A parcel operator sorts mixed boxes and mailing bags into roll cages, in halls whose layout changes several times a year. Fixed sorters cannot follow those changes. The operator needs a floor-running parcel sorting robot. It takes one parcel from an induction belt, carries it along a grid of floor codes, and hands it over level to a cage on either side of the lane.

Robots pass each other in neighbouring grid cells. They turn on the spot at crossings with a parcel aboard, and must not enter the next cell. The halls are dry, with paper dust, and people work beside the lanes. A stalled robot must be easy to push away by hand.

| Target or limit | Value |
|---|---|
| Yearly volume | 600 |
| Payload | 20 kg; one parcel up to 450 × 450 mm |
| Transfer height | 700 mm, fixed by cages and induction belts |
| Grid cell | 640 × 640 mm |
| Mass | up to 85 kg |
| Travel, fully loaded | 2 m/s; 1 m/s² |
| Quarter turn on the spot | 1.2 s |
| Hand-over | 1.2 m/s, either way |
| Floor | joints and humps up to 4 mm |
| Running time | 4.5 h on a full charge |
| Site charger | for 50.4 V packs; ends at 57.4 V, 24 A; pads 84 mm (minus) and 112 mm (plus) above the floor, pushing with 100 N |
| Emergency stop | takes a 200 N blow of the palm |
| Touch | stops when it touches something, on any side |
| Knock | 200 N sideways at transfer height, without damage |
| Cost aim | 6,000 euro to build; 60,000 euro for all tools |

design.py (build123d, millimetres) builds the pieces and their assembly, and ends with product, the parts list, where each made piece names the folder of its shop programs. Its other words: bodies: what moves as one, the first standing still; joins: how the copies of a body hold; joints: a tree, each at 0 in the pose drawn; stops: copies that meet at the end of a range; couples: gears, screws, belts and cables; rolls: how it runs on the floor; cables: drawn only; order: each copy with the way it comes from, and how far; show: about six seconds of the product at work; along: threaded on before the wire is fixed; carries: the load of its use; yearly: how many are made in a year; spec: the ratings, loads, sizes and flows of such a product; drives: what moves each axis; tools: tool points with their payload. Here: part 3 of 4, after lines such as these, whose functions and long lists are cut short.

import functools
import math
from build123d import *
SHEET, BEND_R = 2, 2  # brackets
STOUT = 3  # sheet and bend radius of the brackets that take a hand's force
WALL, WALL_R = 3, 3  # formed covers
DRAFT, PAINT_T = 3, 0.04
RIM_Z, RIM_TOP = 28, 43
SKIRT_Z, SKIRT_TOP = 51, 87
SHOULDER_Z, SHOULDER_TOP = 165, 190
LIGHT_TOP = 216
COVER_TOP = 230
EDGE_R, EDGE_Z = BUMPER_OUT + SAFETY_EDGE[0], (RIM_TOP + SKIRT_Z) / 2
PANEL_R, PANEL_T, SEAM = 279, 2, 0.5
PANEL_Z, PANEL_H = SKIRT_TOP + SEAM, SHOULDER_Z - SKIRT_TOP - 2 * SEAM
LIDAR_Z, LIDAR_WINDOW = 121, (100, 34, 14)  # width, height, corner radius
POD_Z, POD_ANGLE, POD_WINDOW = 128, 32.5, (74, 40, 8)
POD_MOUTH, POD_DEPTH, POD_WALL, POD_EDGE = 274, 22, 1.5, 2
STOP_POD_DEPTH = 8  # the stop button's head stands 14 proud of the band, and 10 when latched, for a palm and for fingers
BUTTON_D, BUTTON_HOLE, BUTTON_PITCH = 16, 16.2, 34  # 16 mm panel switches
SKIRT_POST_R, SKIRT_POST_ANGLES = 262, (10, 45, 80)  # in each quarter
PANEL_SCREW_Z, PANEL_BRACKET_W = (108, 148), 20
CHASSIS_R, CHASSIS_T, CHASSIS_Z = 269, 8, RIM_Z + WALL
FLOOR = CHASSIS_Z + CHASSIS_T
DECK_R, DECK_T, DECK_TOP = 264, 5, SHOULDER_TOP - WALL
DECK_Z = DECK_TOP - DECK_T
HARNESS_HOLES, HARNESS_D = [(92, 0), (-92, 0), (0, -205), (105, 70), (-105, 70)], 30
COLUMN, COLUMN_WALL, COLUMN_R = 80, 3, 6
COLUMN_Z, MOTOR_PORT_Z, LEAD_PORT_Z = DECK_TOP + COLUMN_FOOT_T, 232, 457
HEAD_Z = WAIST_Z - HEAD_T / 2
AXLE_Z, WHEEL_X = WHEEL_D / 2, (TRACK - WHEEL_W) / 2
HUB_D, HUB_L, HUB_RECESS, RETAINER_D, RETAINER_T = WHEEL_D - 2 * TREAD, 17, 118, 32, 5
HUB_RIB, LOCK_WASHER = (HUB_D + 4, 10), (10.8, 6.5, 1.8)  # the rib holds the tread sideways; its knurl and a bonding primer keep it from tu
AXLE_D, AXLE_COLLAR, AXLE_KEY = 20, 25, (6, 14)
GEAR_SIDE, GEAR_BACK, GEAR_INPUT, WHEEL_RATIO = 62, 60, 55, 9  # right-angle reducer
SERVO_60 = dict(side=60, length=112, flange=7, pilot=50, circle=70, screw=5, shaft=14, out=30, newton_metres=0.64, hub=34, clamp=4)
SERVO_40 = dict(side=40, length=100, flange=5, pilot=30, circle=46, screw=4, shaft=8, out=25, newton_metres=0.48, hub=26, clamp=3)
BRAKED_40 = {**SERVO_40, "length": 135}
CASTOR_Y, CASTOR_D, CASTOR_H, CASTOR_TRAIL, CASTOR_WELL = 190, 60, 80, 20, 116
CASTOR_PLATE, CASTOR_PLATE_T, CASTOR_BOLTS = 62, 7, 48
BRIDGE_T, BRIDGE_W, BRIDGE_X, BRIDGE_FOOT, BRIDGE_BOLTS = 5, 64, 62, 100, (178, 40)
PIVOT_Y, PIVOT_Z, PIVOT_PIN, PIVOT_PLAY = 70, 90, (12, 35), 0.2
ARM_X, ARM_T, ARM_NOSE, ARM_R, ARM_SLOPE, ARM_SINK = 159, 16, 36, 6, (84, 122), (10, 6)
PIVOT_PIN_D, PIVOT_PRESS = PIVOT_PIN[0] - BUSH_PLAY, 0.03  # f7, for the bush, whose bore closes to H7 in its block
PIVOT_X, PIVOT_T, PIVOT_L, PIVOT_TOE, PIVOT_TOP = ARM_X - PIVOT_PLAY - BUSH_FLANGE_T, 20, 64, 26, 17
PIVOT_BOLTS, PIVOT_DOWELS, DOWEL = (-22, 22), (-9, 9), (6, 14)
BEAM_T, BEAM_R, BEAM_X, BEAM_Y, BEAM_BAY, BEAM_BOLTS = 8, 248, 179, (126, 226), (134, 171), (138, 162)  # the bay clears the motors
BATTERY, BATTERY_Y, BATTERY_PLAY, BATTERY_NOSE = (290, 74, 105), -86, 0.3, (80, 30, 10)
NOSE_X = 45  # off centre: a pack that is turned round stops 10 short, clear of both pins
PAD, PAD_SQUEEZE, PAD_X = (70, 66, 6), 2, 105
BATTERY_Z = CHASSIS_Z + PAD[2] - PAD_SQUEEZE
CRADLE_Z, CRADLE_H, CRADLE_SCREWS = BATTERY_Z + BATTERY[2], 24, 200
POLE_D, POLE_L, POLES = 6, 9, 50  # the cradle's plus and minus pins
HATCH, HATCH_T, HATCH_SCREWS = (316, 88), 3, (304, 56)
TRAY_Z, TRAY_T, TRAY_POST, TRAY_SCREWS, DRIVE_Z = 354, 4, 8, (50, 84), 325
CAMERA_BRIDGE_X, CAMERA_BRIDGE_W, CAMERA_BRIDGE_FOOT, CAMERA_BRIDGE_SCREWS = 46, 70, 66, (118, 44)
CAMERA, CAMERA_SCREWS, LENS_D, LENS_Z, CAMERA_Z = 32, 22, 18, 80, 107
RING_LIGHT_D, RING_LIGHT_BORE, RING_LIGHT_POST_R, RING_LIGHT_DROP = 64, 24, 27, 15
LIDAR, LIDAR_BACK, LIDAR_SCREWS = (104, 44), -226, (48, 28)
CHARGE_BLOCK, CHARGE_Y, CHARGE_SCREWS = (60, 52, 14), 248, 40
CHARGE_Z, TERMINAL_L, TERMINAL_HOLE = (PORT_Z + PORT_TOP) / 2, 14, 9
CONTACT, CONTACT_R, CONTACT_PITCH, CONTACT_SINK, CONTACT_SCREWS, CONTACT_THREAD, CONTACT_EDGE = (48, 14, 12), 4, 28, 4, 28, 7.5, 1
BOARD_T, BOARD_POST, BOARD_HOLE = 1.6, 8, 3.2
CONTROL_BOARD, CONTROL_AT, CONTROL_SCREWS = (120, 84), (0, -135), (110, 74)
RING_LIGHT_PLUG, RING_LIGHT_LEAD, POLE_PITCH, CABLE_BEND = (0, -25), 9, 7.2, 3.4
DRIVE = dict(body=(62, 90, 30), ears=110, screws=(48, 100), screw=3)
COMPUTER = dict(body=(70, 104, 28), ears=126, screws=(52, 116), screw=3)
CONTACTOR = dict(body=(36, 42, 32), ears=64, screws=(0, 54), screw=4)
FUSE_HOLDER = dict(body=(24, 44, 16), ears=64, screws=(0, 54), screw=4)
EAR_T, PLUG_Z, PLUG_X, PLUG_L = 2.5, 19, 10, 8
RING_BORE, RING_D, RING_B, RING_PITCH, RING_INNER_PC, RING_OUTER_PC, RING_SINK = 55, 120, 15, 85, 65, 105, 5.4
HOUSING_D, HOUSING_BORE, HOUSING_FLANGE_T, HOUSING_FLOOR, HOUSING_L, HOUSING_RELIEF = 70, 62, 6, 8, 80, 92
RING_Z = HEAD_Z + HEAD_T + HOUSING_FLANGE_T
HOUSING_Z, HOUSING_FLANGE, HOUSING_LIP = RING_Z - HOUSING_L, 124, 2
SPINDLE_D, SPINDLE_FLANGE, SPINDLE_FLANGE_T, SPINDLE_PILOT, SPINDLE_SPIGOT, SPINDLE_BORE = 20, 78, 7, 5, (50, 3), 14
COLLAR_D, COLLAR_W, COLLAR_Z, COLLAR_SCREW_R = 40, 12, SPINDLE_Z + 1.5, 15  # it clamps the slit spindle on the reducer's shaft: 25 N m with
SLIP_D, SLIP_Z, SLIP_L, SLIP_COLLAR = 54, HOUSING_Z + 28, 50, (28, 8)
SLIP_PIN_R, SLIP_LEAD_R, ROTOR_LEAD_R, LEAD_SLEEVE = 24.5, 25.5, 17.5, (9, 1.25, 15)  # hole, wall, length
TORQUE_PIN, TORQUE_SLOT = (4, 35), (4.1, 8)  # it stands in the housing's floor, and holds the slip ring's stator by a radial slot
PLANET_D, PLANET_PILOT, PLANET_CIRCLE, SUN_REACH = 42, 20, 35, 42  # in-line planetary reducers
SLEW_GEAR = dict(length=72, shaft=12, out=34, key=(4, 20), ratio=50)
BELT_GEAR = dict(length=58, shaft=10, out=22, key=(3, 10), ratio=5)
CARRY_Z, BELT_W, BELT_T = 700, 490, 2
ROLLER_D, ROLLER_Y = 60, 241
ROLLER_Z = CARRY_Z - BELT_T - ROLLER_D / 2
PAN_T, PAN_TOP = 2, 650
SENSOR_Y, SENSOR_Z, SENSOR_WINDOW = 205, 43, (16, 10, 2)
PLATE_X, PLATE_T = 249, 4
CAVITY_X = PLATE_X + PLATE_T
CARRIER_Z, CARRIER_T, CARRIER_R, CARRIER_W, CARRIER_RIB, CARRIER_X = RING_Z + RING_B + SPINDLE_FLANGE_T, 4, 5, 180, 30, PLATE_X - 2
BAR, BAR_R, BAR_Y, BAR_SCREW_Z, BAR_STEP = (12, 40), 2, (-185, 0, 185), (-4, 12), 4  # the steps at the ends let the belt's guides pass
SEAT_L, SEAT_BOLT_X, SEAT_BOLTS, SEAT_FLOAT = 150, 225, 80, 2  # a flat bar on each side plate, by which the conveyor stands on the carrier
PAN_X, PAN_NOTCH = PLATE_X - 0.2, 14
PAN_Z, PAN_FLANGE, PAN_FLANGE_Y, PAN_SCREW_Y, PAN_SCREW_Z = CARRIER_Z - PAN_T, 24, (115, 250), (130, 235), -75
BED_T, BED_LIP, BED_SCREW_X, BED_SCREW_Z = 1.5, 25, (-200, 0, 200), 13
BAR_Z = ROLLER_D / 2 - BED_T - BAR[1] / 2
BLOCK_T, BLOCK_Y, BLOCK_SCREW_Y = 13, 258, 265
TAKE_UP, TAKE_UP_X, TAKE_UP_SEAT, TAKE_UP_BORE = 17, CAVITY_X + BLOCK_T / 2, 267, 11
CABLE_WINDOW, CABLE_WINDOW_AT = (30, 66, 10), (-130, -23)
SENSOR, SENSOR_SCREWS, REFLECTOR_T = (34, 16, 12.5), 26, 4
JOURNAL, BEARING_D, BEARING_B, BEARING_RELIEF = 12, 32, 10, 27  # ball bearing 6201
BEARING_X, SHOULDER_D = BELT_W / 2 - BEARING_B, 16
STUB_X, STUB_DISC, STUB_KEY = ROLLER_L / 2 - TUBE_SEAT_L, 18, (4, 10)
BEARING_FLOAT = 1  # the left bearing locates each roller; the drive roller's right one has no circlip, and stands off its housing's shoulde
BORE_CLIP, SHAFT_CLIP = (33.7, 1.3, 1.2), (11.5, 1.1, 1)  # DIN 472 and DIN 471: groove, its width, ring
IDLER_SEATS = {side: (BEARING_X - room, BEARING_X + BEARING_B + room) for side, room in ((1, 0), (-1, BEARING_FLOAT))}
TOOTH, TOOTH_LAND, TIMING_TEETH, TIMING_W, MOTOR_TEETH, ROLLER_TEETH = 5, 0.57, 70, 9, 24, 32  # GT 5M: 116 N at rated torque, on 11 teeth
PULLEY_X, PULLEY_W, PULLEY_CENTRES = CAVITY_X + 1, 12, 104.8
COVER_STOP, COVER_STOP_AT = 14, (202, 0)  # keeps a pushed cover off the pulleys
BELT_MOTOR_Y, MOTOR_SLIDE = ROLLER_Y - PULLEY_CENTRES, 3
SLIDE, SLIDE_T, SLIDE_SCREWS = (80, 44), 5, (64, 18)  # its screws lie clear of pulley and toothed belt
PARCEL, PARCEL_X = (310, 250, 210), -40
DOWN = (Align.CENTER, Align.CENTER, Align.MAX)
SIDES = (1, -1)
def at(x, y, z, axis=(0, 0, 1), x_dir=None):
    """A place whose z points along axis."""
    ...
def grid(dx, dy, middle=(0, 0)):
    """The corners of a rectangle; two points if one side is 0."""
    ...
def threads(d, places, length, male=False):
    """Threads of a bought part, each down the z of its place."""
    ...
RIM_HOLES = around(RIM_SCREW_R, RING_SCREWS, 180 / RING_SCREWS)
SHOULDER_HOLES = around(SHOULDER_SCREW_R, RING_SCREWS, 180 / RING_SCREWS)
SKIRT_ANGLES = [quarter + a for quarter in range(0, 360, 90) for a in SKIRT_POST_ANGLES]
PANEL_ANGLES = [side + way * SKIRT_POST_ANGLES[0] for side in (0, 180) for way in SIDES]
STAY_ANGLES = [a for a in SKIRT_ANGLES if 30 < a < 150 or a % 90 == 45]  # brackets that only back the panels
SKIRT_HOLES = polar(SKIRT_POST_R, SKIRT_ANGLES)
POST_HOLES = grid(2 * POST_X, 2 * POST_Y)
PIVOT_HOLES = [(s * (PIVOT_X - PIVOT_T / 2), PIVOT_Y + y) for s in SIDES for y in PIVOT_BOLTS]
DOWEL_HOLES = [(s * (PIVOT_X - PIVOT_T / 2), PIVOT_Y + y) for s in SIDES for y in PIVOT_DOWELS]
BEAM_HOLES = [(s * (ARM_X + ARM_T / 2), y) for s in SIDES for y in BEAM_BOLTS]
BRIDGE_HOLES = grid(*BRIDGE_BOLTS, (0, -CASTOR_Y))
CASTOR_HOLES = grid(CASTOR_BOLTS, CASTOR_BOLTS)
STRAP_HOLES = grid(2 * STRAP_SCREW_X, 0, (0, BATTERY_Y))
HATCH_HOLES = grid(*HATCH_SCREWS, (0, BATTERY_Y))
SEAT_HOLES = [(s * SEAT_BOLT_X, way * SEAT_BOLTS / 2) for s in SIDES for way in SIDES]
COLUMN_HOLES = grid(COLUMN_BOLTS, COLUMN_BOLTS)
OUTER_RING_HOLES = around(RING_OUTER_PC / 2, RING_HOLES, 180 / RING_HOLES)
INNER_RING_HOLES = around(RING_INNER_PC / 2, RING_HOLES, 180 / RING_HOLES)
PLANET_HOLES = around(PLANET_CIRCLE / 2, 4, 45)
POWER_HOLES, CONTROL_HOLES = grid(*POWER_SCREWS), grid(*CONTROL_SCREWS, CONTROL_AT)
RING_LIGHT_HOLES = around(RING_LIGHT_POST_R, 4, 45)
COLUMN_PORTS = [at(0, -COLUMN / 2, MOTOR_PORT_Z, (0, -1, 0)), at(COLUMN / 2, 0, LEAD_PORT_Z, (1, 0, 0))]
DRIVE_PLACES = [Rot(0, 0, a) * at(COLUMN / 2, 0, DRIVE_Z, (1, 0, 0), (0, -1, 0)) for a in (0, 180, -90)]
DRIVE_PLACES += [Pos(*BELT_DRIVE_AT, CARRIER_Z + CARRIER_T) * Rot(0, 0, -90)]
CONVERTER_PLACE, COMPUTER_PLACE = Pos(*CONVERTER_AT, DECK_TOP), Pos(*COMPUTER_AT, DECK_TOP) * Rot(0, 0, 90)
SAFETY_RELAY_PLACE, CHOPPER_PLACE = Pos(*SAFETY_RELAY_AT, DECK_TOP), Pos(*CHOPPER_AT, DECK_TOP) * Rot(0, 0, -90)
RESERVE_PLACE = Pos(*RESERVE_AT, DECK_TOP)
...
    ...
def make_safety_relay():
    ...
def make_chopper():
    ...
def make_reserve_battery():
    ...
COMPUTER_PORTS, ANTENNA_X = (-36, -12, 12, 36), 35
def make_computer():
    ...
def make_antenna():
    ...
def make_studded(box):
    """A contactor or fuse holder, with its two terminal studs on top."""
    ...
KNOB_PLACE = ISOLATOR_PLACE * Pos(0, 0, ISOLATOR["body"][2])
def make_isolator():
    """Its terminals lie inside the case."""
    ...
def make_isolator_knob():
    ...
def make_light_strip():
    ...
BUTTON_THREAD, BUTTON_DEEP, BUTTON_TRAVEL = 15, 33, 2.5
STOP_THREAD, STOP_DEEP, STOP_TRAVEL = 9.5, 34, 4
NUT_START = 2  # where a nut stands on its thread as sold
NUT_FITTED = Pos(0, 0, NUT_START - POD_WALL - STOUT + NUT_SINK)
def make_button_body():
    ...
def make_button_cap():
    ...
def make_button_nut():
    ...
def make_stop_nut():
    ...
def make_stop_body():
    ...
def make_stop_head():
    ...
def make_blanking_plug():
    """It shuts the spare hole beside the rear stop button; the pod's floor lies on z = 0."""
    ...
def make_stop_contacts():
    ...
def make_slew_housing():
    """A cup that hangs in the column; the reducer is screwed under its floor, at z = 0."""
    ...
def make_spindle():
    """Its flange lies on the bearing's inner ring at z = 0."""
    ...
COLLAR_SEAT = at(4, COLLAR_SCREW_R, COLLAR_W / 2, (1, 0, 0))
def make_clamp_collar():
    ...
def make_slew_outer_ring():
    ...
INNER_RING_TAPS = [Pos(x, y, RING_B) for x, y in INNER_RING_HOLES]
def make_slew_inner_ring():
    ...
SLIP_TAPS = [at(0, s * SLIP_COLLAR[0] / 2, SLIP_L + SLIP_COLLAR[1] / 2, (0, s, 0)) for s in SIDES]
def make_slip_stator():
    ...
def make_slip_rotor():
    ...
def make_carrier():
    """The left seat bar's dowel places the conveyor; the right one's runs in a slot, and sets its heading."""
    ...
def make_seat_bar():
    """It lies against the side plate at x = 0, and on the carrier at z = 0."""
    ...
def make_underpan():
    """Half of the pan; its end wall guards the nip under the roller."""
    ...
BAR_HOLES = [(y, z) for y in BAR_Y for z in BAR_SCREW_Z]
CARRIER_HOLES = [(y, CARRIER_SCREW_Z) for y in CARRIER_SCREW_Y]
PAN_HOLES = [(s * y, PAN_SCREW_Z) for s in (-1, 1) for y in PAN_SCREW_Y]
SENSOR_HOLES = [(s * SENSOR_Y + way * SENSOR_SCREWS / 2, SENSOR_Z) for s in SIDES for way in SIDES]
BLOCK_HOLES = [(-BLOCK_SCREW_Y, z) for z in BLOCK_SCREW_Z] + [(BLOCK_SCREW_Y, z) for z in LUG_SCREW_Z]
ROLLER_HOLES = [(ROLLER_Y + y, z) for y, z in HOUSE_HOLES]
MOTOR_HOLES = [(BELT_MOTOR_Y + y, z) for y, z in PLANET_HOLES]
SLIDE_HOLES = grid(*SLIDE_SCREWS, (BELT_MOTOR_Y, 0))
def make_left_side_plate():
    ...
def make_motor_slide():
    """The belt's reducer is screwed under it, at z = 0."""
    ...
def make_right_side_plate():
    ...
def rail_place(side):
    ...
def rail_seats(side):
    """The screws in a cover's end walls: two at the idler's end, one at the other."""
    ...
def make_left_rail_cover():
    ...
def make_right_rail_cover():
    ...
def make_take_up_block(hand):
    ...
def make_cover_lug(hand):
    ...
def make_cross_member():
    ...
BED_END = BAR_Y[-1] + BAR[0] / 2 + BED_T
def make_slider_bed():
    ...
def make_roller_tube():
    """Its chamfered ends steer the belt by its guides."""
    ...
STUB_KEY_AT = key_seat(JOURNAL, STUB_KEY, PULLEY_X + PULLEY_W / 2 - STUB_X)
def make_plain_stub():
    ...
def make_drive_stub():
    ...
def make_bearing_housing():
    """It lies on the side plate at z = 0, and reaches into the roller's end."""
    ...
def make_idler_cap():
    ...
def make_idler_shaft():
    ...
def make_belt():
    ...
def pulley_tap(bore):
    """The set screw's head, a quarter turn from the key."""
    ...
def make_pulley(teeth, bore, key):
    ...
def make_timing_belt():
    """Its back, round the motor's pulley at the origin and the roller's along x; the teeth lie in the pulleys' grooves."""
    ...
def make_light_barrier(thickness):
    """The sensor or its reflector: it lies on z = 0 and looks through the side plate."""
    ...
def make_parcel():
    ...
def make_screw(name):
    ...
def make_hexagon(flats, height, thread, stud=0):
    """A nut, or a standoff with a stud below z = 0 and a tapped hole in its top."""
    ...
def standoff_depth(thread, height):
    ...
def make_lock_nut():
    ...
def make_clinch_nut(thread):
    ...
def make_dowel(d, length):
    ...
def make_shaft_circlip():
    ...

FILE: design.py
def make_bore_circlip():
    outer = BORE_CLIP[0] / 2
    with BuildPart() as clip:
        with BuildSketch():
            Circle(outer)
            with Locations((0, -0.65)):
                Circle(outer - 2.55, mode=Mode.SUBTRACT)
            with Locations(*grid(11.6, 0, (0, -12.7))):
                Circle(2.5)  # lugs
                Circle(1.25, mode=Mode.SUBTRACT)
            Rectangle(6.6, 2 * outer, align=(Align.CENTER, Align.MAX), mode=Mode.SUBTRACT)
        extrude(amount=BORE_CLIP[2])
    return clip.part


def make_grommet(panel_t, hole=HARNESS_D, lip=2.5, wall=2.5):
    """The panel's outer face lies on z = 0."""
    with BuildPart() as grommet:
        with Locations((0, 0, 1), (0, 0, -panel_t - 1)):
            Cylinder(hole / 2 + lip, 2)
        fillet(grommet.edges().filter_by(GeomType.CIRCLE), 0.8)
        Cylinder(hole / 2, panel_t, align=DOWN)
        Hole(hole / 2 - wall)
    return grommet.part


def make_edge_trim():
    """A rubber channel round the cable window; the plate's inner face lies on z = 0."""
    with BuildPart() as trim:
        for grow, low, high, mode in ((2, -1, 0, Mode.ADD), (0, 0, PLATE_T, Mode.ADD), (2, PLATE_T, PLATE_T + 1, Mode.ADD), (-1, -1, PLATE_T + 1, Mode.SUBTRACT)):
            with BuildSketch(Plane.XY.offset(low)):
                RectangleRounded(CABLE_WINDOW[0] + 2 * grow, CABLE_WINDOW[1] + 2 * grow, CABLE_WINDOW[2] + grow)
            extrude(amount=high - low, mode=mode)
    return trim.part


# ================================================================== places
def level(points, z, axis=(0, 0, 1)):
    return [at(x, y, z, axis) for x, y in points]


def below(points, z):
    return level(points, z, (0, 0, -1))


def on_tray(points, z, way=1):
    return [TRAY_FACE * place for place in level(points, z, (0, 0, way))]


def on_rail(points, x, sides=SIDES, way=1):
    """Places at (y, height) on the rails, x from the middle; they point outward, or inward with way -1."""
    return [at(s * x, y, ROLLER_Z + z, (way * s, 0, 0), (0, 1, 0)) for s in sides for y, z in points]


GEARS = [at(s * ARM_X, 0, AXLE_Z, (s, 0, 0), (0, 0, -s)) for s in SIDES]
WHEELS = [gear * Pos(0, 0, AXLE_START) for gear in GEARS]
WHEEL_INPUTS = [gear * GEAR_MOTOR for gear in GEARS]
WHEEL_MOTORS = [at(s * (ARM_X - GEAR_BACK), GEAR_INPUT, AXLE_Z, (0, -1, 0), (1, 0, 0)) for s in SIDES]
PIVOTS = [at(s * PIVOT_X, PIVOT_Y, PIVOT_Z, (s, 0, 0), (0, s, 0)) for s in SIDES]
ARMS = [at(s * ARM_X, 0, AXLE_Z, (s, 0, 0), (0, s, 0)) for s in SIDES]
CASTORS = [Pos(0, s * CASTOR_Y, CASTOR_H) for s in (-1, 1)]
SLEW_GEAR_AT, BELT_GEAR_AT = Pos(0, 0, HOUSING_Z), at(PLATE_X - SLIDE_T, BELT_MOTOR_Y, ROLLER_Z, (1, 0, 0), (0, 0, 1))
SMALL_MOTORS = [SLEW_GEAR_AT * planet_motor(SLEW_GEAR), BELT_GEAR_AT * planet_motor(BELT_GEAR)]
MOTOR_PULLEY, ROLLER_PULLEY = (at(PULLEY_X, y, ROLLER_Z, (1, 0, 0), (0, 0, 1)) for y in (BELT_MOTOR_Y, ROLLER_Y))
STUBS = [at(s * STUB_X, ROLLER_Y, ROLLER_Z, (s, 0, 0), (0, 0, 1)) for s in SIDES]
BEARINGS = on_rail([(ROLLER_Y, 0)], BEARING_X, (1,)) + on_rail([(ROLLER_Y, 0)], BEARING_X - BEARING_FLOAT, (-1,)) + on_rail([(-ROLLER_Y, 0)], BEARING_X)
IDLER_CLIPS = [on_rail([(-ROLLER_Y, 0)], groove, (s,))[0] for s, (_, groove) in IDLER_SEATS.items()]
PODS = [Rot(0, 0, s * POD_ANGLE) * at(0, -r, POD_Z, (0, -1, 0), (1, 0, 0)) for s, r in zip(SIDES, POD_FLOORS)]
STOP, RELEASE, START, POWER = (pod * Pos(way * s * BUTTON_PITCH / 2, 0) for pod, s in zip(PODS, SIDES) for way in (-1, 1))
BUTTONS = [RELEASE, START, POWER]
REAR_POD, REAR_STOP, REAR_BLANK = (Rot(0, 0, 180) * place for place in (PODS[0], STOP, RELEASE))
CHARGE_PLACE = at(0, CHARGE_Y, CHARGE_Z, (0, 1, 0), (-1, 0, 0))
TERMINALS = [CHARGE_PLACE * at(x, y, CHARGE_BLOCK[2] - CONTACT_SINK, (0, 0, -1)) for x, y in grid(0, CONTACT_PITCH)]
LIDAR_PLACE = Pos(0, LIDAR_BACK, LIDAR_Z)
RING_LIGHT_Z = CAMERA_Z - SHEET - RING_LIGHT_DROP
SKIRT_POST, COVER_POST = SKIRT_TOP - WALL - FLOOR, COVER_TOP - WALL - DECK_TOP
PAN_NUTS = on_rail(PAN_HOLES[:2], PAN_X - PAN_T, way=-1) + on_rail(PAN_HOLES[2:], PAN_X - PAN_T, way=-1)

# Screws: size, and the place of each. Those without a lock nut or lock washer have a polyamide locking patch (DIN 267-28).
SCREWS = {
    "Rim screw": ("ISO7380 M4x10", below(RIM_HOLES, RIM_Z)),
    "Skirt screw": ("ISO7380 M4x12", [at(x, y, SKIRT_TOP + STOUT * (a in [b % 360 for b in PANEL_ANGLES + STAY_ANGLES])) for a, (x, y) in zip(SKIRT_ANGLES, SKIRT_HOLES)]),
    "Panel screw": ("ISO7380 M3x6", [Rot(0, 0, a) * at(PANEL_R, 0, z, (1, 0, 0)) for a in PANEL_ANGLES for z in PANEL_SCREW_Z]),
    "Shoulder screw": ("ISO7380 M4x8", level(SHOULDER_HOLES, SHOULDER_TOP)),
    "Cover screw": ("ISO7380 M4x12", level(COVER_HOLES, COVER_TOP + SHEET)),
    "Shroud screw": ("ISO7380 M4x8", [place * seat for place in SHROUD_PLACES for seat in SHROUD_SEATS]),
    "Post bolt": ("ISO7380 M8x20", below(POST_HOLES, CHASSIS_Z)),
    "Deck bolt": ("ISO7380 M8x20", level(POST_HOLES, DECK_TOP)),
    "Column bolt": ("ISO4762 M8x25", level(COLUMN_HOLES, COLUMN_Z)),
    "Pivot bolt": ("ISO7380 M8x20", below(PIVOT_HOLES, CHASSIS_Z)),
    "Beam bolt": ("ISO7380 M8x20", level(BEAM_HOLES, CASTOR_H + BEAM_T)),
    "Reducer screw": ("ISO4762 M5x20", [gear * Pos(x, y, ARM_T - ARM_SINK[1]) for gear in GEARS for x, y in flange_holes(SERVO_60)]),
    "Wheel motor screw": ("ISO4762 M5x16", [motor * at(x, y, -SERVO_60["flange"], (0, 0, -1)) for motor in WHEEL_MOTORS for x, y in flange_holes(SERVO_60)]),
    "Wheel clamp screw": ("ISO4762 M4x12", [hub * clamp_seat(SERVO_60) for hub in WHEEL_INPUTS]),
    "Wheel screw": ("ISO4762 M6x20", [wheel * Pos(0, 0, HUB_L + RETAINER_T + LOCK_WASHER[2]) for wheel in WHEELS]),
    "Bridge screw": ("ISO4762 M6x12", level(BRIDGE_HOLES, FLOOR + BRIDGE_T)),
    "Castor screw": ("ISO7380 M6x14", [castor * Pos(x, y, grip) for castor, grip in zip(CASTORS, (BRIDGE_T + SHEET, BEAM_T)) for x, y in CASTOR_HOLES]),
    "Lidar screw": ("ISO4762 M3x8", [LIDAR_PLACE * tap * Pos(0, 0, SHEET) for tap in LIDAR_TAPS]),
    "Camera screw": ("ISO7380 M3x6", below(grid(CAMERA_SCREWS, CAMERA_SCREWS), CAMERA_Z - SHEET)),
    "Ring light screw": ("ISO7380 M3x6", below(RING_LIGHT_HOLES, RING_LIGHT_Z - BOARD_T)),
    "Camera bridge screw": ("ISO7380 M4x8", level(grid(*CAMERA_BRIDGE_SCREWS), FLOOR + SHEET)),
    "Strap screw": ("ISO4762 M5x10", level(STRAP_HOLES, FLOOR + SHEET)),
    "Cradle screw": ("ISO7380 M5x10", [Pos(0, BATTERY_Y, CRADLE_Z + SHEET) * tap for tap in CRADLE_TAPS]),
    "Hatch screw": ("ISO7380 M5x10", below(HATCH_HOLES, CHASSIS_Z - HATCH_T)),
    "Tray screw": ("ISO7380 M4x10", on_tray(grid(*TRAY_SCREWS), 0)),
    "Board screw": ("ISO7380 M3x6", on_tray(POWER_HOLES, BOARD_POST + BOARD_T) + level(CONTROL_HOLES, DECK_TOP + BOARD_POST + BOARD_T)),
    "Drive screw": ("ISO4762 M3x6", ear_screws(DRIVE, *DRIVE_PLACES)),
    "Logic screw": ("ISO4762 M3x6", LOGIC_SCREWS),
    "Switchgear screw": ("ISO4762 M4x10", SWITCHGEAR_SCREWS),
    "Hanger screw": ("ISO7380 M4x10", HANGER_SCREW_PLACES),
    "Charge block screw": ("ISO7380 M4x12", [CHARGE_PLACE * at(x, y, -STOUT, (0, 0, -1)) for x, y in grid(CHARGE_SCREWS, 0)]),
    "Contact screw": ("ISO4762 M4x16", [CHARGE_PLACE * at(x, y, 0, (0, 0, -1)) for x, y in grid(CONTACT_SCREWS, CONTACT_PITCH)]),
    "Terminal screw": ("ISO7380 M4x8", [post * Pos(0, 0, TERMINAL_L) for post in TERMINALS]),  # the leads' ring lugs under them are left out
    "Small motor screw": ("ISO4762 M4x12", [motor * at(x, y, -SERVO_40["flange"], (0, 0, -1)) for motor in SMALL_MOTORS for x, y in flange_holes(SERVO_40)]),
    "Small clamp screw": ("ISO4762 M3x10", [motor * clamp_seat(SERVO_40) for motor in SMALL_MOTORS]),
    "Slew reducer screw": ("ISO4762 M4x16", level(PLANET_HOLES, HOUSING_Z + HOUSING_FLOOR)),
    "Slew bearing screw": ("ISO4762 M5x25", level(OUTER_RING_HOLES, RING_Z + RING_B - RING_SINK)),
    "Spindle screw": ("ISO4762 M5x20", level(INNER_RING_HOLES, CARRIER_Z + CARRIER_T)),
    "Slip ring set screw": ("ISO4026 M3x4", [Pos(0, 0, SLIP_Z) * tap * Pos(0, 0, -0.02) for tap in SLIP_TAPS]),
    "Collar screw": ("ISO4762 M5x12", [Pos(0, 0, COLLAR_Z) * COLLAR_SEAT]),
    "Carrier screw": ("ISO7380 M5x16", on_rail(CARRIER_HOLES, CAVITY_X)),
    "Seat bolt": ("ISO7380 M6x16", below(SEAT_HOLES, CARRIER_Z)),
    "Pan screw": ("ISO7380 M4x10", on_rail(PAN_HOLES, CAVITY_X)),
    "Cross member screw": ("ISO7380 M6x16", on_rail(BAR_HOLES, CAVITY_X)),
    "Bed screw": ("ISO7380 M4x10", [at(x, s * BED_END, ROLLER_Z + BED_SCREW_Z, (0, s, 0)) for s in SIDES for x in BED_SCREW_X]),
    "Housing screw": ("ISO10642 M4x12", on_rail(ROLLER_HOLES, CAVITY_X)),
    "Block screw": ("ISO10642 M4x16", on_rail(BLOCK_HOLES, PLATE_X, way=-1)),

    "Belt reducer screw": ("ISO10642 M4x12", on_rail(MOTOR_HOLES, PLATE_X, (1,))),
    "Slide screw": ("ISO7380 M4x10", on_rail(SLIDE_HOLES, CAVITY_X, (1,))),
    "Pulley set screw": ("ISO4026 M3x4", [MOTOR_PULLEY * pulley_tap(BELT_GEAR["shaft"]), ROLLER_PULLEY * pulley_tap(JOURNAL)]),
    "Take-up screw": ("ISO7380 M6x45", [at(s * TAKE_UP_X, -TAKE_UP_SEAT, ROLLER_Z, (0, -1, 0)) for s in SIDES]),
    "Sensor screw": ("ISO7380 M3x16", on_rail(SENSOR_HOLES, CAVITY_X + SENSOR[2], (1,))),
    "Reflector screw": ("ISO7380 M3x8", on_rail(SENSOR_HOLES, CAVITY_X + REFLECTOR_T, (-1,))),
    "Rail cover screw": ("ISO7380 M3x8", [rail_place(s) * seat * Pos(0, 0, PAINT_T) for s in SIDES for seat in rail_seats(s)]),
}


def each(places, piece):
    return [place * piece for place in places]


def screws(name):
    return each(SCREWS[name][1], make_screw(SCREWS[name][0]))


if __name__ == "__main__":
    assembly = Compound(children=[
        Pos(0, 0, CHASSIS_Z) * make_chassis(),  # Chassis-1
        *each(level(POST_HOLES, FLOOR), make_deck_post()),  # Deck post
        Pos(0, 0, DECK_Z) * make_deck(),  # Deck-1
        *each(level(HARNESS_HOLES, DECK_TOP), make_grommet(DECK_T)),  # Deck grommet
        at(0, 0, RIM_TOP, (0, 0, -1), (1, 0, 0)) * make_lower_rim(),  # Lower rim-1
        *each([Rot(0, 0, a) * Pos(0, 0, FLOOR) for a in range(0, 360, 90)], make_bumper()),  # Bumper
        Pos(0, 0, EDGE_Z) * make_safety_edge(),  # Safety edge-1
        *each(level(SKIRT_HOLES, FLOOR), make_hexagon(7, SKIRT_POST, 4, 8)),  # Skirt post
        Pos(0, 0, SKIRT_Z) * make_skirt(),  # Skirt-1
        *each([Rot(0, 0, a) * Pos(SKIRT_POST_R, 0, SKIRT_TOP) for a in PANEL_ANGLES + STAY_ANGLES], make_panel_bracket()),  # Panel bracket
        Pos(0, 0, PANEL_Z) * make_front_panel(),  # Front panel-1
        Rot(0, 0, 180) * Pos(0, 0, PANEL_Z) * make_rear_panel(),  # Rear panel-1
        Pos(0, 0, SHOULDER_Z) * make_shoulder(),  # Shoulder-1
        Pos(0, 0, SHOULDER_TOP) * make_light_strip(),  # LED strip-1
        Pos(0, 0, SHOULDER_TOP) * make_light_ring(),  # Light ring-1
        *each(level(COVER_HOLES, DECK_TOP), make_hexagon(7, COVER_POST, 4, 8)),  # Cover post
        Pos(0, 0, LIGHT_TOP) * make_top_cover(),  # Top cover-1
        *each(SHROUD_BRACKETS, make_shroud_bracket()),  # Shroud bracket
        *each([place * SHROUD_NUT for place in SHROUD_BRACKETS], make_clinch_nut(4)),  # Shroud nut
        *each(SHROUD_PLACES, make_shroud()),  # Shroud
        ARMS[0] * make_left_rocker_arm(),  # Left rocker arm-1
        ARMS[1] * make_right_rocker_arm(),  # Right rocker arm-1
        Pos(0, 0, CASTOR_H) * make_rocker_beam(),  # Rocker beam-1
        *each([place * Rot(0, 180, 0) for place in PIVOTS], make_pivot_block()),  # Pivot block
        *each(PIVOTS, make_bush()),  # Pivot bush
        *each([place * Pos(0, 0, ARM_X + ARM_T - PIVOT_PIN[1] - PIVOT_X) for place in PIVOTS], make_dowel(PIVOT_PIN_D, PIVOT_PIN[1])),  # Pivot pin
        *each(level(DOWEL_HOLES, CHASSIS_Z) + level([(s * SEAT_BOLT_X, 0) for s in SIDES], CARRIER_Z), make_dowel(*DOWEL)),  # Dowel
        *each(GEARS, make_wheel_reducer_housing()),  # Wheel reducer housing
        *each(GEARS, make_wheel_reducer_output()),  # Wheel reducer output
        *each(WHEEL_INPUTS, make_reducer_input(SERVO_60, GEAR_INPUT - AXLE_COLLAR / 2 - 1)),  # Wheel reducer input
        *each(WHEEL_MOTORS, make_servo_case(SERVO_60)),  # Wheel motor
        *each(WHEEL_MOTORS, make_servo_rotor(SERVO_60)),  # Wheel motor rotor
        *each([gear * AXLE_KEY_AT for gear in GEARS], make_key(*AXLE_KEY)),  # Wheel key
        *each(WHEELS, make_wheel_hub()),  # Wheel hub
        *each(WHEELS, make_tyre()),  # Tyre
        *each([wheel * Pos(0, 0, HUB_L) for wheel in WHEELS], make_wheel_retainer()),  # Wheel retainer
        *each([wheel * Pos(0, 0, HUB_L + RETAINER_T) for wheel in WHEELS], make_tube(*LOCK_WASHER)),  # Wheel lock washer
        *each(CASTORS, make_castor_plate()),  # Castor plate
        *each(CASTORS, make_castor_fork()),  # Castor fork
        *each(CASTORS, make_castor_wheels()),  # Castor wheels
        Pos(0, -CASTOR_Y, FLOOR) * make_castor_bridge(),  # Castor bridge-1
        CASTORS[0] * Pos(0, 0, BRIDGE_T) * make_lidar_bracket(),  # Lidar bracket-1
        LIDAR_PLACE * make_lidar(),  # Lidar-1
        Pos(0, 0, FLOOR) * make_camera_well(),  # Camera well-1
        Pos(0, 0, LENS_Z) * make_camera_window(),  # Camera window-1
        Pos(0, 0, FLOOR) * make_camera_bridge(),  # Camera bridge-1
        *each(level(RING_LIGHT_HOLES, CAMERA_Z), make_clinch_nut(3)),  # Ring light nut
        Pos(*RING_LIGHT_PLUG, CAMERA_Z) * make_grommet(SHEET, RING_LIGHT_LEAD, 1),  # Camera grommet-1
        Pos(0, 0, CAMERA_Z) * make_camera(),  # Camera-1
        *each(below(RING_LIGHT_HOLES, CAMERA_Z - SHEET), make_hexagon(5.5, RING_LIGHT_DROP, 3, 6)),  # Ring light post
        at(0, 0, RING_LIGHT_Z, (0, 0, -1), (-1, 0, 0)) * make_ring_light(),  # Ring light board-1
        Pos(0, BATTERY_Y, CHASSIS_Z - HATCH_T) * make_battery_hatch(),  # Battery hatch-1
        *each(level(grid(2 * PAD_X, 0, (0, BATTERY_Y)), CHASSIS_Z), make_battery_pad()),  # Battery pad
        Pos(0, BATTERY_Y, CRADLE_Z) * make_battery_cradle(),  # Battery cradle-1
        *each(level(grid(POLES, 0, (NOSE_X, BATTERY_Y)), CRADLE_Z + BATTERY_NOSE[2] + 1), make_cradle_pin()),  # Cradle pin
        Pos(0, BATTERY_Y, BATTERY_Z) * make_battery(),  # Battery-1
        Pos(0, BATTERY_Y, FLOOR) * make_battery_strap(),  # Battery strap-1
        *each(TRAY_POSTS, make_hexagon(7, TRAY_POST, 4, 6)),  # Tray post
        TRAY_FACE * make_electronics_tray(),  # Electronics tray-1
        *each(on_tray(TRAY_NUTS[3], -TRAY_T, -1), make_clinch_nut(3)),  # Tray nut
        *each(on_tray(TRAY_NUTS[4], -TRAY_T, -1), make_clinch_nut(4)),  # Switchgear nut
        *each(on_tray(POWER_HOLES, 0) + level(CONTROL_HOLES, DECK_TOP), make_hexagon(5.5, BOARD_POST, 3, 6)),  # Board post
        TRAY_FACE * Pos(0, 0, BOARD_POST) * make_power_board(),  # Power board-1
        Pos(*CONTROL_AT, DECK_TOP + BOARD_POST) * make_control_board(),  # Control board-1
        *each(DRIVE_PLACES, make_servo_drive()),  # Servo drive
        *each(CONTACTORS, make_studded(CONTACTOR)),  # Contactor
        FUSES[0] * make_studded(FUSE_HOLDER),  # Main fuse-1
        FUSES[1] * make_studded(FUSE_HOLDER),  # Charge fuse-1
        ISOLATOR_PLACE * make_isolator(),  # Isolator-1
        KNOB_PLACE * make_isolator_knob(),  # Isolator knob-1
        SAFETY_RELAY_PLACE * make_safety_relay(),  # Safety relay-1
        CHOPPER_PLACE * make_chopper(),  # Brake chopper-1
        RESERVE_PLACE * make_reserve_battery(),  # Reserve battery-1
        CONVERTER_PLACE * make_converter(),  # Converter-1
        COMPUTER_PLACE * make_computer(),  # Computer-1
        *each([COMPUTER_PLACE * at(COMPUTER["body"][0] / 2, s * ANTENNA_X, PLUG_Z, (1, 0, 0)) for s in SIDES], make_antenna()),  # Antenna
        *each([*POD_HANGERS, REAR_HANGER], make_pod_bracket()),  # Pod bracket
        *each(below(plan(HANGER_SCREW_PLACES), DECK_Z - STOUT), make_clinch_nut(4)),  # Hanger nut
        *each([pod * at(0, 0, STOP_POD_DEPTH, (0, 0, -1), (1, 0, 0)) for pod in (PODS[0], REAR_POD)], make_stop_pod()),  # Stop pod
        PODS[1] * at(0, 0, POD_DEPTH, (0, 0, -1), (1, 0, 0)) * make_button_pod(),  # Button pod-1
        *each([STOP, REAR_STOP], make_stop_body()),  # Stop button body
        *each([STOP, REAR_STOP], make_stop_head()),  # Stop button head
        *each([place * NUT_FITTED for place in (STOP, REAR_STOP)], make_stop_nut()),  # Stop button nut
        *each([STOP, REAR_STOP], make_stop_contacts()),  # Stop button contacts
        REAR_BLANK * make_blanking_plug(),  # Blanking plug-1
        RELEASE * make_button_body(),  # Release button body-1
        RELEASE * NUT_FITTED * make_button_nut(),  # Release button nut-1
        RELEASE * make_button_cap(),  # Release button cap-1
        *each([START, POWER], make_button_body()),  # Button body
        *each([place * NUT_FITTED for place in (START, POWER)], make_button_nut()),  # Button nut
        POWER * make_button_cap(),  # Button cap-1
        START * make_button_cap(),  # Start button cap-1
        CHARGE_HANGER * make_charge_bracket(),  # Charge bracket-1
        CHARGE_PLACE * make_charge_block(),  # Charge block-1
        *each([CHARGE_PLACE * Pos(x, y, CHARGE_BLOCK[2] - CONTACT_SINK) for x, y in grid(0, CONTACT_PITCH)], make_charge_contact()),  # Charge contact
        *each(TERMINALS, make_hexagon(7, TERMINAL_L, 4, 6)),  # Terminal post
        Pos(0, 0, DECK_TOP) * make_column_foot(),  # Column foot-1
        Pos(0, 0, COLUMN_Z) * make_column_tube(),  # Column tube-1
        Pos(0, 0, HEAD_Z) * make_column_head(),  # Column head-1
        *each(COLUMN_PORTS, make_grommet(COLUMN_WALL)),  # Column grommet
        *each(below(COLUMN_HOLES, DECK_Z), make_lock_nut()),  # Column nut
        SLEW_GEAR_AT * make_slew_housing(),  # Slew housing-1
        Pos(0, SLIP_PIN_R, HOUSING_Z) * make_dowel(*TORQUE_PIN),  # Torque pin-1
        SLEW_GEAR_AT * make_planet_housing(SLEW_GEAR),  # Slew reducer housing-1
        SLEW_GEAR_AT * make_planet_output(SLEW_GEAR),  # Slew reducer output-1
        SMALL_MOTORS[0] * make_reducer_input(SERVO_40, SUN_REACH),  # Slew reducer input-1
        SMALL_MOTORS[0] * make_servo_case(BRAKED_40),  # Slew motor-1
        SMALL_MOTORS[0] * make_servo_rotor(BRAKED_40),  # Slew motor rotor-1
        SMALL_MOTORS[1] * make_servo_case(BRAKED_40),  # Small motor-1
        SMALL_MOTORS[1] * make_servo_rotor(BRAKED_40),  # Small motor rotor-1
        SLEW_GEAR_AT * planet_key(SLEW_GEAR) * make_key(*SLEW_GEAR["key"]),  # Slew key-1
        Pos(0, 0, RING_Z) * make_slew_outer_ring(),  # Slew bearing outer ring-1
        Pos(0, 0, RING_Z) * make_slew_inner_ring(),  # Slew bearing inner ring-1
        Pos(0, 0, RING_Z + RING_B) * make_spindle(),  # Spindle-1
        Pos(0, 0, COLLAR_Z) * make_clamp_collar(),  # Clamp collar-1
        Pos(ROTOR_LEAD_R, 0, CARRIER_Z + SPINDLE_SPIGOT[1]) * make_grommet(LEAD_SLEEVE[2], LEAD_SLEEVE[0], 1, LEAD_SLEEVE[1]),  # Lead sleeve-1
        Pos(0, 0, SLIP_Z) * make_slip_stator(),  # Slip ring stator-1
        Pos(0, 0, SLIP_Z) * make_slip_rotor(),  # Slip ring rotor-1
        Pos(0, 0, CARRIER_Z) * make_carrier(),  # Carrier-1
        *each([Rot(0, 0, a) * Pos(PLATE_X, 0, CARRIER_Z + CARRIER_T) for a in (0, 180)], make_seat_bar()),  # Seat bar
        *each([Rot(0, 0, a) * Pos(0, 0, PAN_Z) for a in (0, 180)], make_underpan()),  # Underpan
        *each(PAN_NUTS, make_clinch_nut(4)),  # Pan nut
        Pos(PLATE_X, 0, ROLLER_Z) * make_left_side_plate(),  # Left side plate-1
        on_rail([CABLE_WINDOW_AT], PLATE_X)[0] * make_edge_trim(),  # Edge trim-1
        Pos(-PLATE_X, 0, ROLLER_Z) * make_right_side_plate(),  # Right side plate-1
        rail_place(1) * make_left_rail_cover(),  # Left rail cover-1
        rail_place(-1) * make_right_rail_cover(),  # Right rail cover-1
        Pos(CAVITY_X, -BLOCK_Y, ROLLER_Z) * Rot(0, 0, 180) * make_take_up_block(-1),  # Left take-up block-1
        Pos(-CAVITY_X, -BLOCK_Y, ROLLER_Z) * Rot(0, 0, 180) * make_take_up_block(1),  # Right take-up block-1
        Pos(CAVITY_X, BLOCK_Y, ROLLER_Z) * make_cover_lug(1),  # Left cover lug-1
        Pos(-CAVITY_X, BLOCK_Y, ROLLER_Z) * make_cover_lug(-1),  # Right cover lug-1
        *each([at(s * TAKE_UP_X, -BLOCK_Y, ROLLER_Z, (0, 1, 0)) for s in SIDES], make_hexagon(10, 3, 6)),  # Take-up nut
        *each([Pos(0, y, ROLLER_Z + BAR_Z) for y in BAR_Y], make_cross_member()),  # Cross member
        Pos(0, 0, CARRY_Z - BELT_T) * make_slider_bed(),  # Slider bed-1
        *each([at(0, s * ROLLER_Y, ROLLER_Z, (1, 0, 0)) for s in SIDES], make_roller_tube()),  # Roller tube
        STUBS[0] * make_drive_stub(),  # Drive stub-1
        STUBS[1] * make_plain_stub(),  # Plain stub-1
        *each(on_rail([(ROLLER_Y, 0)], PLATE_X), make_bearing_housing()),  # Bearing housing
        *each(BEARINGS, make_tube(18.4, JOURNAL, BEARING_B)),  # Roller bearing inner ring
        *each(BEARINGS, make_tube(BEARING_D, 19, BEARING_B)),  # Roller bearing outer ring
        on_rail([(ROLLER_Y, 0)], BEARING_X, way=-1)[0] * make_bore_circlip(),  # Bore circlip-1
        *each(on_rail([(-ROLLER_Y, 0)], STUB_X), make_idler_cap()),  # Idler cap
        at(0, -ROLLER_Y, ROLLER_Z, (1, 0, 0), (0, 1, 0)) * make_idler_shaft(),  # Idler shaft-1
        *each(IDLER_CLIPS, make_shaft_circlip()),  # Shaft circlip
        Pos(0, 0, ROLLER_Z) * make_belt(),  # Belt-1
        BELT_GEAR_AT * Rot(0, 0, 90) * make_motor_slide(),  # Motor slide-1
        BELT_GEAR_AT * make_planet_housing(BELT_GEAR),  # Belt reducer housing-1
        BELT_GEAR_AT * make_planet_output(BELT_GEAR),  # Belt reducer output-1
        SMALL_MOTORS[1] * make_reducer_input(SERVO_40, SUN_REACH),  # Belt reducer input-1
        BELT_GEAR_AT * planet_key(BELT_GEAR) * make_key(*BELT_GEAR["key"]),  # Motor pulley key-1
        STUBS[0] * STUB_KEY_AT * make_key(*STUB_KEY),  # Roller pulley key-1
        MOTOR_PULLEY * make_pulley(MOTOR_TEETH, BELT_GEAR["shaft"], BELT_GEAR["key"][0]),  # Motor pulley-1
        ROLLER_PULLEY * make_pulley(ROLLER_TEETH, JOURNAL, STUB_KEY[0]),  # Roller pulley-1
        at(PULLEY_X + PULLEY_W / 2, BELT_MOTOR_Y, ROLLER_Z, (1, 0, 0), (0, 1, 0)) * make_timing_belt(),  # Timing belt-1
        on_rail([COVER_STOP_AT], CAVITY_X)[0] * make_hexagon(5.5, COVER_STOP, 3, 6),  # Cover stop-1
        *each(on_rail(grid(2 * SENSOR_Y, 0, (0, SENSOR_Z)), CAVITY_X, (1,)), make_light_barrier(SENSOR[2])),  # Parcel sensor
        *each(on_rail(grid(2 * SENSOR_Y, 0, (0, SENSOR_Z)), CAVITY_X, (-1,)), make_light_barrier(REFLECTOR_T)),  # Reflector
        Pos(PARCEL_X, 0, CARRY_Z) * make_parcel(),  # Parcel-1
        *screws("Rim screw"),  # Rim screw
        *screws("Skirt screw"),  # Skirt screw
        *screws("Panel screw"),  # Panel screw
        *screws("Shoulder screw"),  # Shoulder screw
        *screws("Cover screw"),  # Cover screw
        *screws("Shroud screw"),  # Shroud screw
        *screws("Post bolt"),  # Post bolt
        *screws("Deck bolt"),  # Deck bolt
        *screws("Column bolt"),  # Column bolt
        *screws("Pivot bolt"),  # Pivot bolt
        *screws("Beam bolt"),  # Beam bolt
        *screws("Reducer screw"),  # Reducer screw
        *screws("Wheel motor screw"),  # Wheel motor screw
        *screws("Wheel clamp screw"),  # Wheel clamp screw
        *screws("Wheel screw"),  # Wheel screw
        *screws("Bridge screw"),  # Bridge screw
        *screws("Castor screw"),  # Castor screw
        *screws("Lidar screw"),  # Lidar screw
        *screws("Camera screw"),  # Camera screw
        *screws("Ring light screw"),  # Ring light screw
        *screws("Camera bridge screw"),  # Camera bridge screw
        *screws("Strap screw"),  # Strap screw
        *screws("Cradle screw"),  # Cradle screw
        *screws("Hatch screw"),  # Hatch screw
        *screws("Tray screw"),  # Tray screw
        *screws("Board screw"),  # Board screw
        *screws("Drive screw"),  # Drive screw
        *screws("Logic screw"),  # Logic screw
        *screws("Switchgear screw"),  # Switchgear screw
        *screws("Hanger screw"),  # Hanger screw
        *screws("Charge block screw"),  # Charge block screw
        *screws("Contact screw"),  # Contact screw
        *screws("Terminal screw"),  # Terminal screw
        *screws("Small motor screw"),  # Small motor screw
        *screws("Small clamp screw"),  # Small clamp screw
        *screws("Slew reducer screw"),  # Slew reducer screw
        *screws("Slew bearing screw"),  # Slew bearing screw
        *screws("Spindle screw"),  # Spindle screw
        *screws("Slip ring set screw"),  # Slip ring set screw
        *screws("Collar screw"),  # Collar screw
        *screws("Carrier screw"),  # Carrier screw
        *screws("Seat bolt"),  # Seat bolt
        *screws("Pan screw"),  # Pan screw
        *screws("Cross member screw"),  # Cross member screw
        *screws("Bed screw"),  # Bed screw
        *screws("Housing screw"),  # Housing screw
        *screws("Block screw"),  # Block screw
        *screws("Belt reducer screw"),  # Belt reducer screw
        *screws("Slide screw"),  # Slide screw
        *screws("Pulley set screw"),  # Pulley set screw
        *screws("Take-up screw"),  # Take-up screw
        *screws("Sensor screw"),  # Sensor screw
        *screws("Reflector screw"),  # Reflector screw
        *screws("Rail cover screw"),  # Rail cover screw
    ])


# ================================================================== product
def made(material, finish, folder=None, **more):
    return {"material": material, "finish": finish, "folder": folder, **more}


def bought(name, material, finish, grams, **more):
    return {"bought": name, "material": material, "finish": finish, "grams": grams, **more}


def standoff(thread, length, stud, grams):
    return bought(f"male-female hexagon standoff M{thread} x {length} + {stud}", "brass", "brass", grams,
                  threads=threads(thread, [Pos(0, 0, 0)], stud, True) + threads(thread, [Pos(0, 0, length)], standoff_depth(thread, length)))


def key(size, grams):
    return bought(f"parallel key DIN6885 A {size[0]} x {size[0]} x {size[1]}", "steel C45", "bright steel", grams)


def n(name, *numbers):
    """Copies by number; all of them for a screw."""
    return [f"{name}-{k}" for k in numbers or range(1, len(SCREWS[name][1]) + 1)]


def span(name, first, last):
    return n(name, *range(first, last + 1))


def put(copies, way=None, travel=40, **more):
    step = {"put": [copies] if isinstance(copies, str) else copies, **more}
    return {**step, "from": list(way), "travel": travel} if way else step


def drive_in(name, *numbers, deep=2):
    """The steps that drive these screws, each along its own axis."""
    size, places = SCREWS[name]
    ways = {}
    for k in numbers or range(1, len(places) + 1):
        ways.setdefault(tuple(round(v, 4) + 0.0 for v in places[k - 1].z_axis.direction), []).append(f"{name}-{k}")
    return [put(copies, way, int(size.split("x")[1]) + deep) for way, copies in ways.items()]


def group(name, *steps):
    return {"group": name, "steps": list(steps)}


def hinge(name, on, point, axis, **more):
    return {"name": name, "type": "hinge", "on": on, "moves": name, "at": list(point), "axis": list(axis), **more}


def slide(name, on, point, axis, limits, **more):
    return {**hinge(name, on, point, axis, **more), "type": "slide", "range": limits}


SILVER, DARK, ZINC = "#b4b7bb paint", "#2b2c2e paint", "zinc steel"
WHEEL_REDUCER = "right-angle planetary reducer, 60 frame, 9:1, 20 mm output on two ball bearings with oil seal"
WHEEL_MOTOR = "brushless servo motor 48 V 200 W, 60 flange, 0.64 N m, 3000 rpm, 2500-line encoder, spring brake 24 V 0.64 N m"
SMALL_MOTOR = "brushless servo motor 48 V 150 W, 40 flange, 0.48 N m, 3000 rpm, absolute encoder, spring brake 24 V 0.32 N m"
SLEW_MOTOR = "brushless servo motor 48 V 150 W, 40 flange, 0.48 N m, 3000 rpm, batteryless multi-turn absolute encoder, spring brake 24 V 0.32 N m"
SLEW_REDUCER, BELT_REDUCER = "planetary reducer, 42 frame, 50:1, 12 N m", "planetary reducer, 42 frame, 5:1, 6 N m"
SLEW_BEARING = "bolted crossed roller bearing 55 x 120 x 15, static 29.5 kN"
SLIP_RING = "through-bore slip ring 20 x 54, 4 x 10 A and 4 x 2 A"
CASTOR = "twin-wheel swivel castor 60, polyurethane, tapped plate 62 x 62, 120 kg"
SERVO_DRIVE = "servo drive 48 V, 8 A, 20 A peak, CANopen, with safe torque off, a 24 V brake output, and inputs and 24 V for sensors"
NAVIGATOR = "navigation computer 24 V 15 W with Wi-Fi 802.11 a/b/g/n and two antennas"
CRADLE = "docking cradle for the 50.4 V pack, keyed, blind-mate, 60 A"
MAIN_SWITCH = "battery isolator switch 60 V 100 A, quarter turn, surface mounting"
STOP_BUTTON = "emergency stop button 16 mm, 30 mm head, twist release, 2 NC"
PUSH_BUTTON = "panel push button 16 mm, momentary, flush, 3 A, lit 24 V"
LATCHING_BUTTON = "panel push button 16 mm, latching, changeover, flush, 3 A, lit 24 V"

PIECES = {
    "Chassis": made("mild steel S235", DARK),
    "Deck": made("mild steel S235", ZINC),
    "Deck post": made("free-cutting steel 11SMnPb30", ZINC),
    "Lower rim": made("PC-ABS", SILVER),
    "Bumper": made("rubber EPDM", "black rubber"),
    "Skirt": made("PC-ABS", SILVER),
    "Panel bracket": made("mild steel S235", ZINC),
    "Front panel": made("ABS", "#4a4b50 plastic"),
    "Rear panel": made("ABS", "#4a4b50 plastic"),
    "Shoulder": made("PC-ABS", SILVER),
    "Light ring": made("PC", "#bfe6ff plastic"),
    "Top cover": made("PC-ABS", SILVER),
    "Shroud": made("PC-ABS", "#94979b paint"),
    "Shroud bracket": made("steel DC01", ZINC),
    "Left rocker arm": made("aluminium 6061-T6", "aluminium"),
    "Right rocker arm": made("aluminium 6061-T6", "aluminium"),
    "Pivot block": made("aluminium 6061-T6", "aluminium"),
    "Rocker beam": made("mild steel S235", ZINC),
    "Wheel hub": made("aluminium 6061-T6", "aluminium"),
    "Wheel retainer": made("mild steel S235", ZINC),
    "Tyre": made("TPU", "#3a3a3a plastic"),
    "Castor bridge": made("mild steel S235", ZINC),
    "Lidar bracket": made("steel DC01", DARK),
    "Camera well": made("aluminium 6063-T6", "aluminium"),
    "Camera window": made("acrylic", "white plastic"),
    "Camera bridge": made("steel DC01", DARK),
    "Ring light board": made("FR4", "white plastic"),
    "Battery hatch": made("mild steel S235", DARK),
    "Battery pad": made("foam", "black plastic"),
    "Battery strap": made("steel DC01", ZINC),
    "Electronics tray": made("aluminium 5052-H32", "aluminium"),
    "Power board": made("FR4", "green plastic"),
    "Control board": made("FR4", "green plastic"),
    "Pod bracket": made("mild steel S235", ZINC),
    "Button pod": made("ABS", "black plastic"),
    "Stop pod": made("ABS", "black plastic"),
    "Charge bracket": made("mild steel S235", DARK),
    "Charge block": made("acetal (POM)", "black plastic"),

    "Charge contact": made("copper", "silver"),
    "Column foot": made("mild steel S235", DARK),
    "Column tube": made("mild steel S235", DARK),
    "Column head": made("mild steel S235", DARK),
    "Slew housing": made("aluminium 6061-T6", "aluminium"),
    "Spindle": made("steel C45", "blackened steel"),
    "Carrier": made("aluminium 5052-H32", "aluminium"),
    "Underpan": made("aluminium 5052-H32", SILVER),
    "Left side plate": made("aluminium 6061-T6", "anodised aluminium"),
    "Right side plate": made("aluminium 6061-T6", "anodised aluminium"),
    "Left rail cover": made("PC-ABS", "#cfd1d4 paint"),
    "Right rail cover": made("PC-ABS", "#cfd1d4 paint"),
    "Left take-up block": made("aluminium 6061-T6", "aluminium"),
    "Right take-up block": made("aluminium 6061-T6", "aluminium"),
    "Left cover lug": made("aluminium 6061-T6", "aluminium"),
    "Right cover lug": made("aluminium 6061-T6", "aluminium"),
    "Cross member": made("aluminium 6063-T6", "aluminium"),
    "Seat bar": made("aluminium 6063-T6", "aluminium"),
    "Motor slide": made("mild steel S235", ZINC),
    "Slider bed": made("stainless steel 304", "stainless steel"),
    "Roller tube": made("aluminium 6061-T6", "aluminium"),
    "Drive stub": made("steel C45", "blackened steel"),
    "Plain stub": made("steel C45", "blackened steel"),
    "Bearing housing": made("aluminium 6061-T6", "aluminium"),
    "Idler cap": made("aluminium 6061-T6", "aluminium"),
    "Idler shaft": made("steel C45", "blackened steel", threads=threads(6, [at(JOURNAL / 2, 0, s * TAKE_UP_X, (1, 0, 0)) for s in SIDES], JOURNAL)),
}
for name, piece in PIECES.items():
    piece["folder"] = name.lower().replace(" ", "_").replace("-", "_")

PIECES |= {
    "Wheel reducer housing": bought(WHEEL_REDUCER, "aluminium", "aluminium", 1500, threads=threads(5, GEAR_TAPS, 11)),
    "Wheel reducer output": bought(WHEEL_REDUCER, "steel", "bright steel", 620, threads=threads(6, [Pos(0, 0, AXLE_END)], 16)),
    "Wheel reducer input": bought(WHEEL_REDUCER, "steel", "bright steel", 170, threads=clamp_thread(SERVO_60)),
    "Wheel motor": bought(WHEEL_MOTOR, "aluminium", "black paint", 1150),
    "Wheel motor rotor": bought(WHEEL_MOTOR, "steel", "bright steel", 350),
    "Slew motor": bought(SLEW_MOTOR, "aluminium", "black paint", 660),
    "Slew motor rotor": bought(SLEW_MOTOR, "steel", "bright steel", 170),
    "Small motor": bought(SMALL_MOTOR, "aluminium", "black paint", 660),
    "Small motor rotor": bought(SMALL_MOTOR, "steel", "bright steel", 170),
    "Slew reducer housing": bought(SLEW_REDUCER, "steel", "blackened steel", 420, threads=threads(4, planet_taps(SLEW_GEAR), 9)),
    "Slew reducer output": bought(SLEW_REDUCER, "steel", "bright steel", 100),
    "Slew reducer input": bought(SLEW_REDUCER, "steel", "bright steel", 85, threads=clamp_thread(SERVO_40)),
    "Belt reducer housing": bought(BELT_REDUCER, "steel", "blackened steel", 320, threads=threads(4, planet_taps(BELT_GEAR), 9)),
    "Belt reducer output": bought(BELT_REDUCER, "steel", "bright steel", 85),
    "Belt reducer input": bought(BELT_REDUCER, "steel", "bright steel", 85, threads=clamp_thread(SERVO_40)),
    "Slew bearing outer ring": bought(SLEW_BEARING, "bearing steel", "ground steel", 631),
    "Slew bearing inner ring": bought(SLEW_BEARING, "bearing steel", "ground steel", 369, threads=threads(5, INNER_RING_TAPS, RING_B)),
    "Clamp collar": bought("slit clamping collar 20 x 40 x 12, M5", "steel", "blackened steel", 80, threads=threads(5, [COLLAR_SEAT * Pos(0, 0, -5)], 9)),
    "Slip ring stator": bought(SLIP_RING, "aluminium", "black paint", 110),
    "Slip ring rotor": bought(SLIP_RING, "aluminium", "aluminium", 120, threads=threads(3, SLIP_TAPS, 4)),
    "Castor plate": bought(CASTOR, "steel", ZINC, 290, threads=threads(6, CASTOR_TAPS, CASTOR_PLATE_T)),
    "Castor fork": bought(CASTOR, "steel", ZINC, 230),
    "Castor wheels": bought(CASTOR, "polyurethane", "#3a3a3a plastic", 200),
    "Pivot bush": bought("flanged sintered bush 12 x 18 x 20, flange 24 x 3", "sintered bronze", "bronze", 23),
    "Roller bearing inner ring": {"bought": "BEARING 6201"},
    "Roller bearing outer ring": {"bought": "BEARING 6201"},
    "Bore circlip": bought("bore circlip DIN 472 32 x 1.2, groove 33.7 x 1.3", "spring steel", "blackened steel", 2.3),
    "Shaft circlip": bought("shaft circlip DIN 471 12 x 1, groove 11.5 x 1.1", "spring steel", "blackened steel", 0.5),
    "Belt": bought("endless conveyor belt, antistatic PVC on polyester, 490 x 2, 1151 long, with two V-guides K6", "rubber", "black rubber", 1450, flexible=True),
    "Timing belt": bought(f"timing belt GT 5M, {TIMING_W} wide, endless, {TIMING_TEETH} teeth", "rubber", "black rubber", 11, flexible=True),
    "Motor pulley": bought(f"timing pulley GT 5M, {MOTOR_TEETH} teeth, no hub, bore 10, keyway", "steel", "blackened steel", 88, threads=threads(3, [pulley_tap(BELT_GEAR["shaft"])], 4)),
    "Roller pulley": bought(f"timing pulley GT 5M, {ROLLER_TEETH} teeth, no hub, bore 12, keyway", "steel", "blackened steel", 165, threads=threads(3, [pulley_tap(JOURNAL)], 4)),
    "Wheel key": key(AXLE_KEY, 3.6),
    "Slew key": key(SLEW_GEAR["key"], 2.4),
    "Motor pulley key": key(BELT_GEAR["key"], 0.7),
    "Roller pulley key": key(STUB_KEY, 1.1),
    "Battery": bought("lithium-ion battery pack 50.4 V 12 Ah, 60 A peak, with BMS protection and thermistor, keyed plug and recessed handle", "ABS", "#23508c plastic", 5600),
    "Battery cradle": bought(CRADLE, "ABS", "black plastic", 400, threads=threads(5, CRADLE_TAPS, 10)),
    "Cradle pin": bought(CRADLE, "brass", "brass", 2),
    "Servo drive": bought(SERVO_DRIVE, "aluminium", "black paint", 280),
    "Contactor": bought("DC contactor 60 V 80 A with mirror contact, coil 24 V 3 W", "PA6", "black plastic", 140),
    "Main fuse": bought("fuse holder with bolt-down fuse 58 V 50 A", "PA6", "red plastic", 40),
    "Charge fuse": bought("fuse holder with bolt-down fuse 58 V 30 A", "PA6", "red plastic", 40),
    "Isolator": bought(MAIN_SWITCH, "PA6", "black plastic", 130),
    "Isolator knob": bought(MAIN_SWITCH, "PA6", "red plastic", 10),
    "Safety relay": bought("two-channel safety relay 24 V 2 W, for a stop button and an 8k2 safety edge, contacts 3 A", "PA6", "yellow plastic", 130),
    "Brake chopper": bought("shunt regulator 59 V with 3.9 ohm braking resistor, 900 W for 1 s", "aluminium", "aluminium", 260),
    "Safety edge": bought("miniature safety edge, switching profile 7 x 10, 8k2, 1.73 m, self-adhesive", "rubber EPDM", "black rubber", 120),
    "Converter": bought("DC-DC converter 48 V to 24 V 100 W, short-circuit proof", "aluminium", "aluminium", 280),
    "Reserve battery": bought("back-up battery module 24 V 0.7 Ah, 1 A, lithium-ion, charged from 24 V", "ABS", "black plastic", 260),
    "Computer": bought(NAVIGATOR, "aluminium", "dark grey paint", 380),
    "Antenna": bought(NAVIGATOR, "TPE", "black plastic", 8),
    "Camera": bought("code-reading camera 5 V 2 W with lens", "aluminium", "black paint", 70, threads=threads(3, CAMERA_TAPS, 6)),
    "Lidar": bought("solid-state obstacle lidar 24 V 6 W", "PC", "black plastic", 260, threads=threads(3, LIDAR_TAPS, 7)),
    "LED strip": bought("side-bend LED strip 24 V 12 W, blue, 1.6 m, self-adhesive", "silicone", "white plastic", 60),
    "Parcel sensor": bought("retro-reflective photoelectric sensor 24 V", "PBT", "black plastic", 12),
    "Reflector": bought("prism reflector 34 x 16", "acrylic", "#3a1c1c plastic", 3),
    "Stop button body": bought(STOP_BUTTON, "PA6", "black plastic", 5, threads=threads(BUTTON_D, [Pos(0, 0, 0)], STOP_THREAD, True)),
    "Stop button head": bought(STOP_BUTTON, "PA6", "red plastic", 6),
    "Stop button nut": bought(STOP_BUTTON, "PA6", "grey plastic", 1.5, threads=threads(BUTTON_D, [Pos(0, 0, -NUT_START)], 4)),
    "Stop button contacts": bought(STOP_BUTTON, "PA6", "grey plastic", 5),
    "Button body": bought(PUSH_BUTTON, "stainless steel 304", "stainless steel", 14, threads=threads(BUTTON_D, [Pos(0, 0, 0)], BUTTON_THREAD, True)),
    "Button nut": bought(PUSH_BUTTON, "brass", "nickel", 2.4, threads=threads(BUTTON_D, [Pos(0, 0, -NUT_START)], 3)),
    "Button cap": bought(PUSH_BUTTON, "PC", "black plastic", 1),
    "Start button cap": bought(PUSH_BUTTON, "PC", "#3550ff plastic", 1),
    "Release button body": bought(LATCHING_BUTTON, "stainless steel 304", "stainless steel", 14, threads=threads(BUTTON_D, [Pos(0, 0, 0)], BUTTON_THREAD, True)),
    "Release button nut": bought(LATCHING_BUTTON, "brass", "nickel", 2.4, threads=threads(BUTTON_D, [Pos(0, 0, -NUT_START)], 3)),
    "Release button cap": bought(LATCHING_BUTTON, "PC", "black plastic", 1),
    "Deck grommet": bought("rubber grommet for a 30 mm hole, 30 x 25, 5 mm panel", "rubber", "black rubber", 4, flexible=True),
    "Column grommet": bought("rubber grommet for a 30 mm hole, 30 x 25, 3 mm panel", "rubber", "black rubber", 3.5, flexible=True),
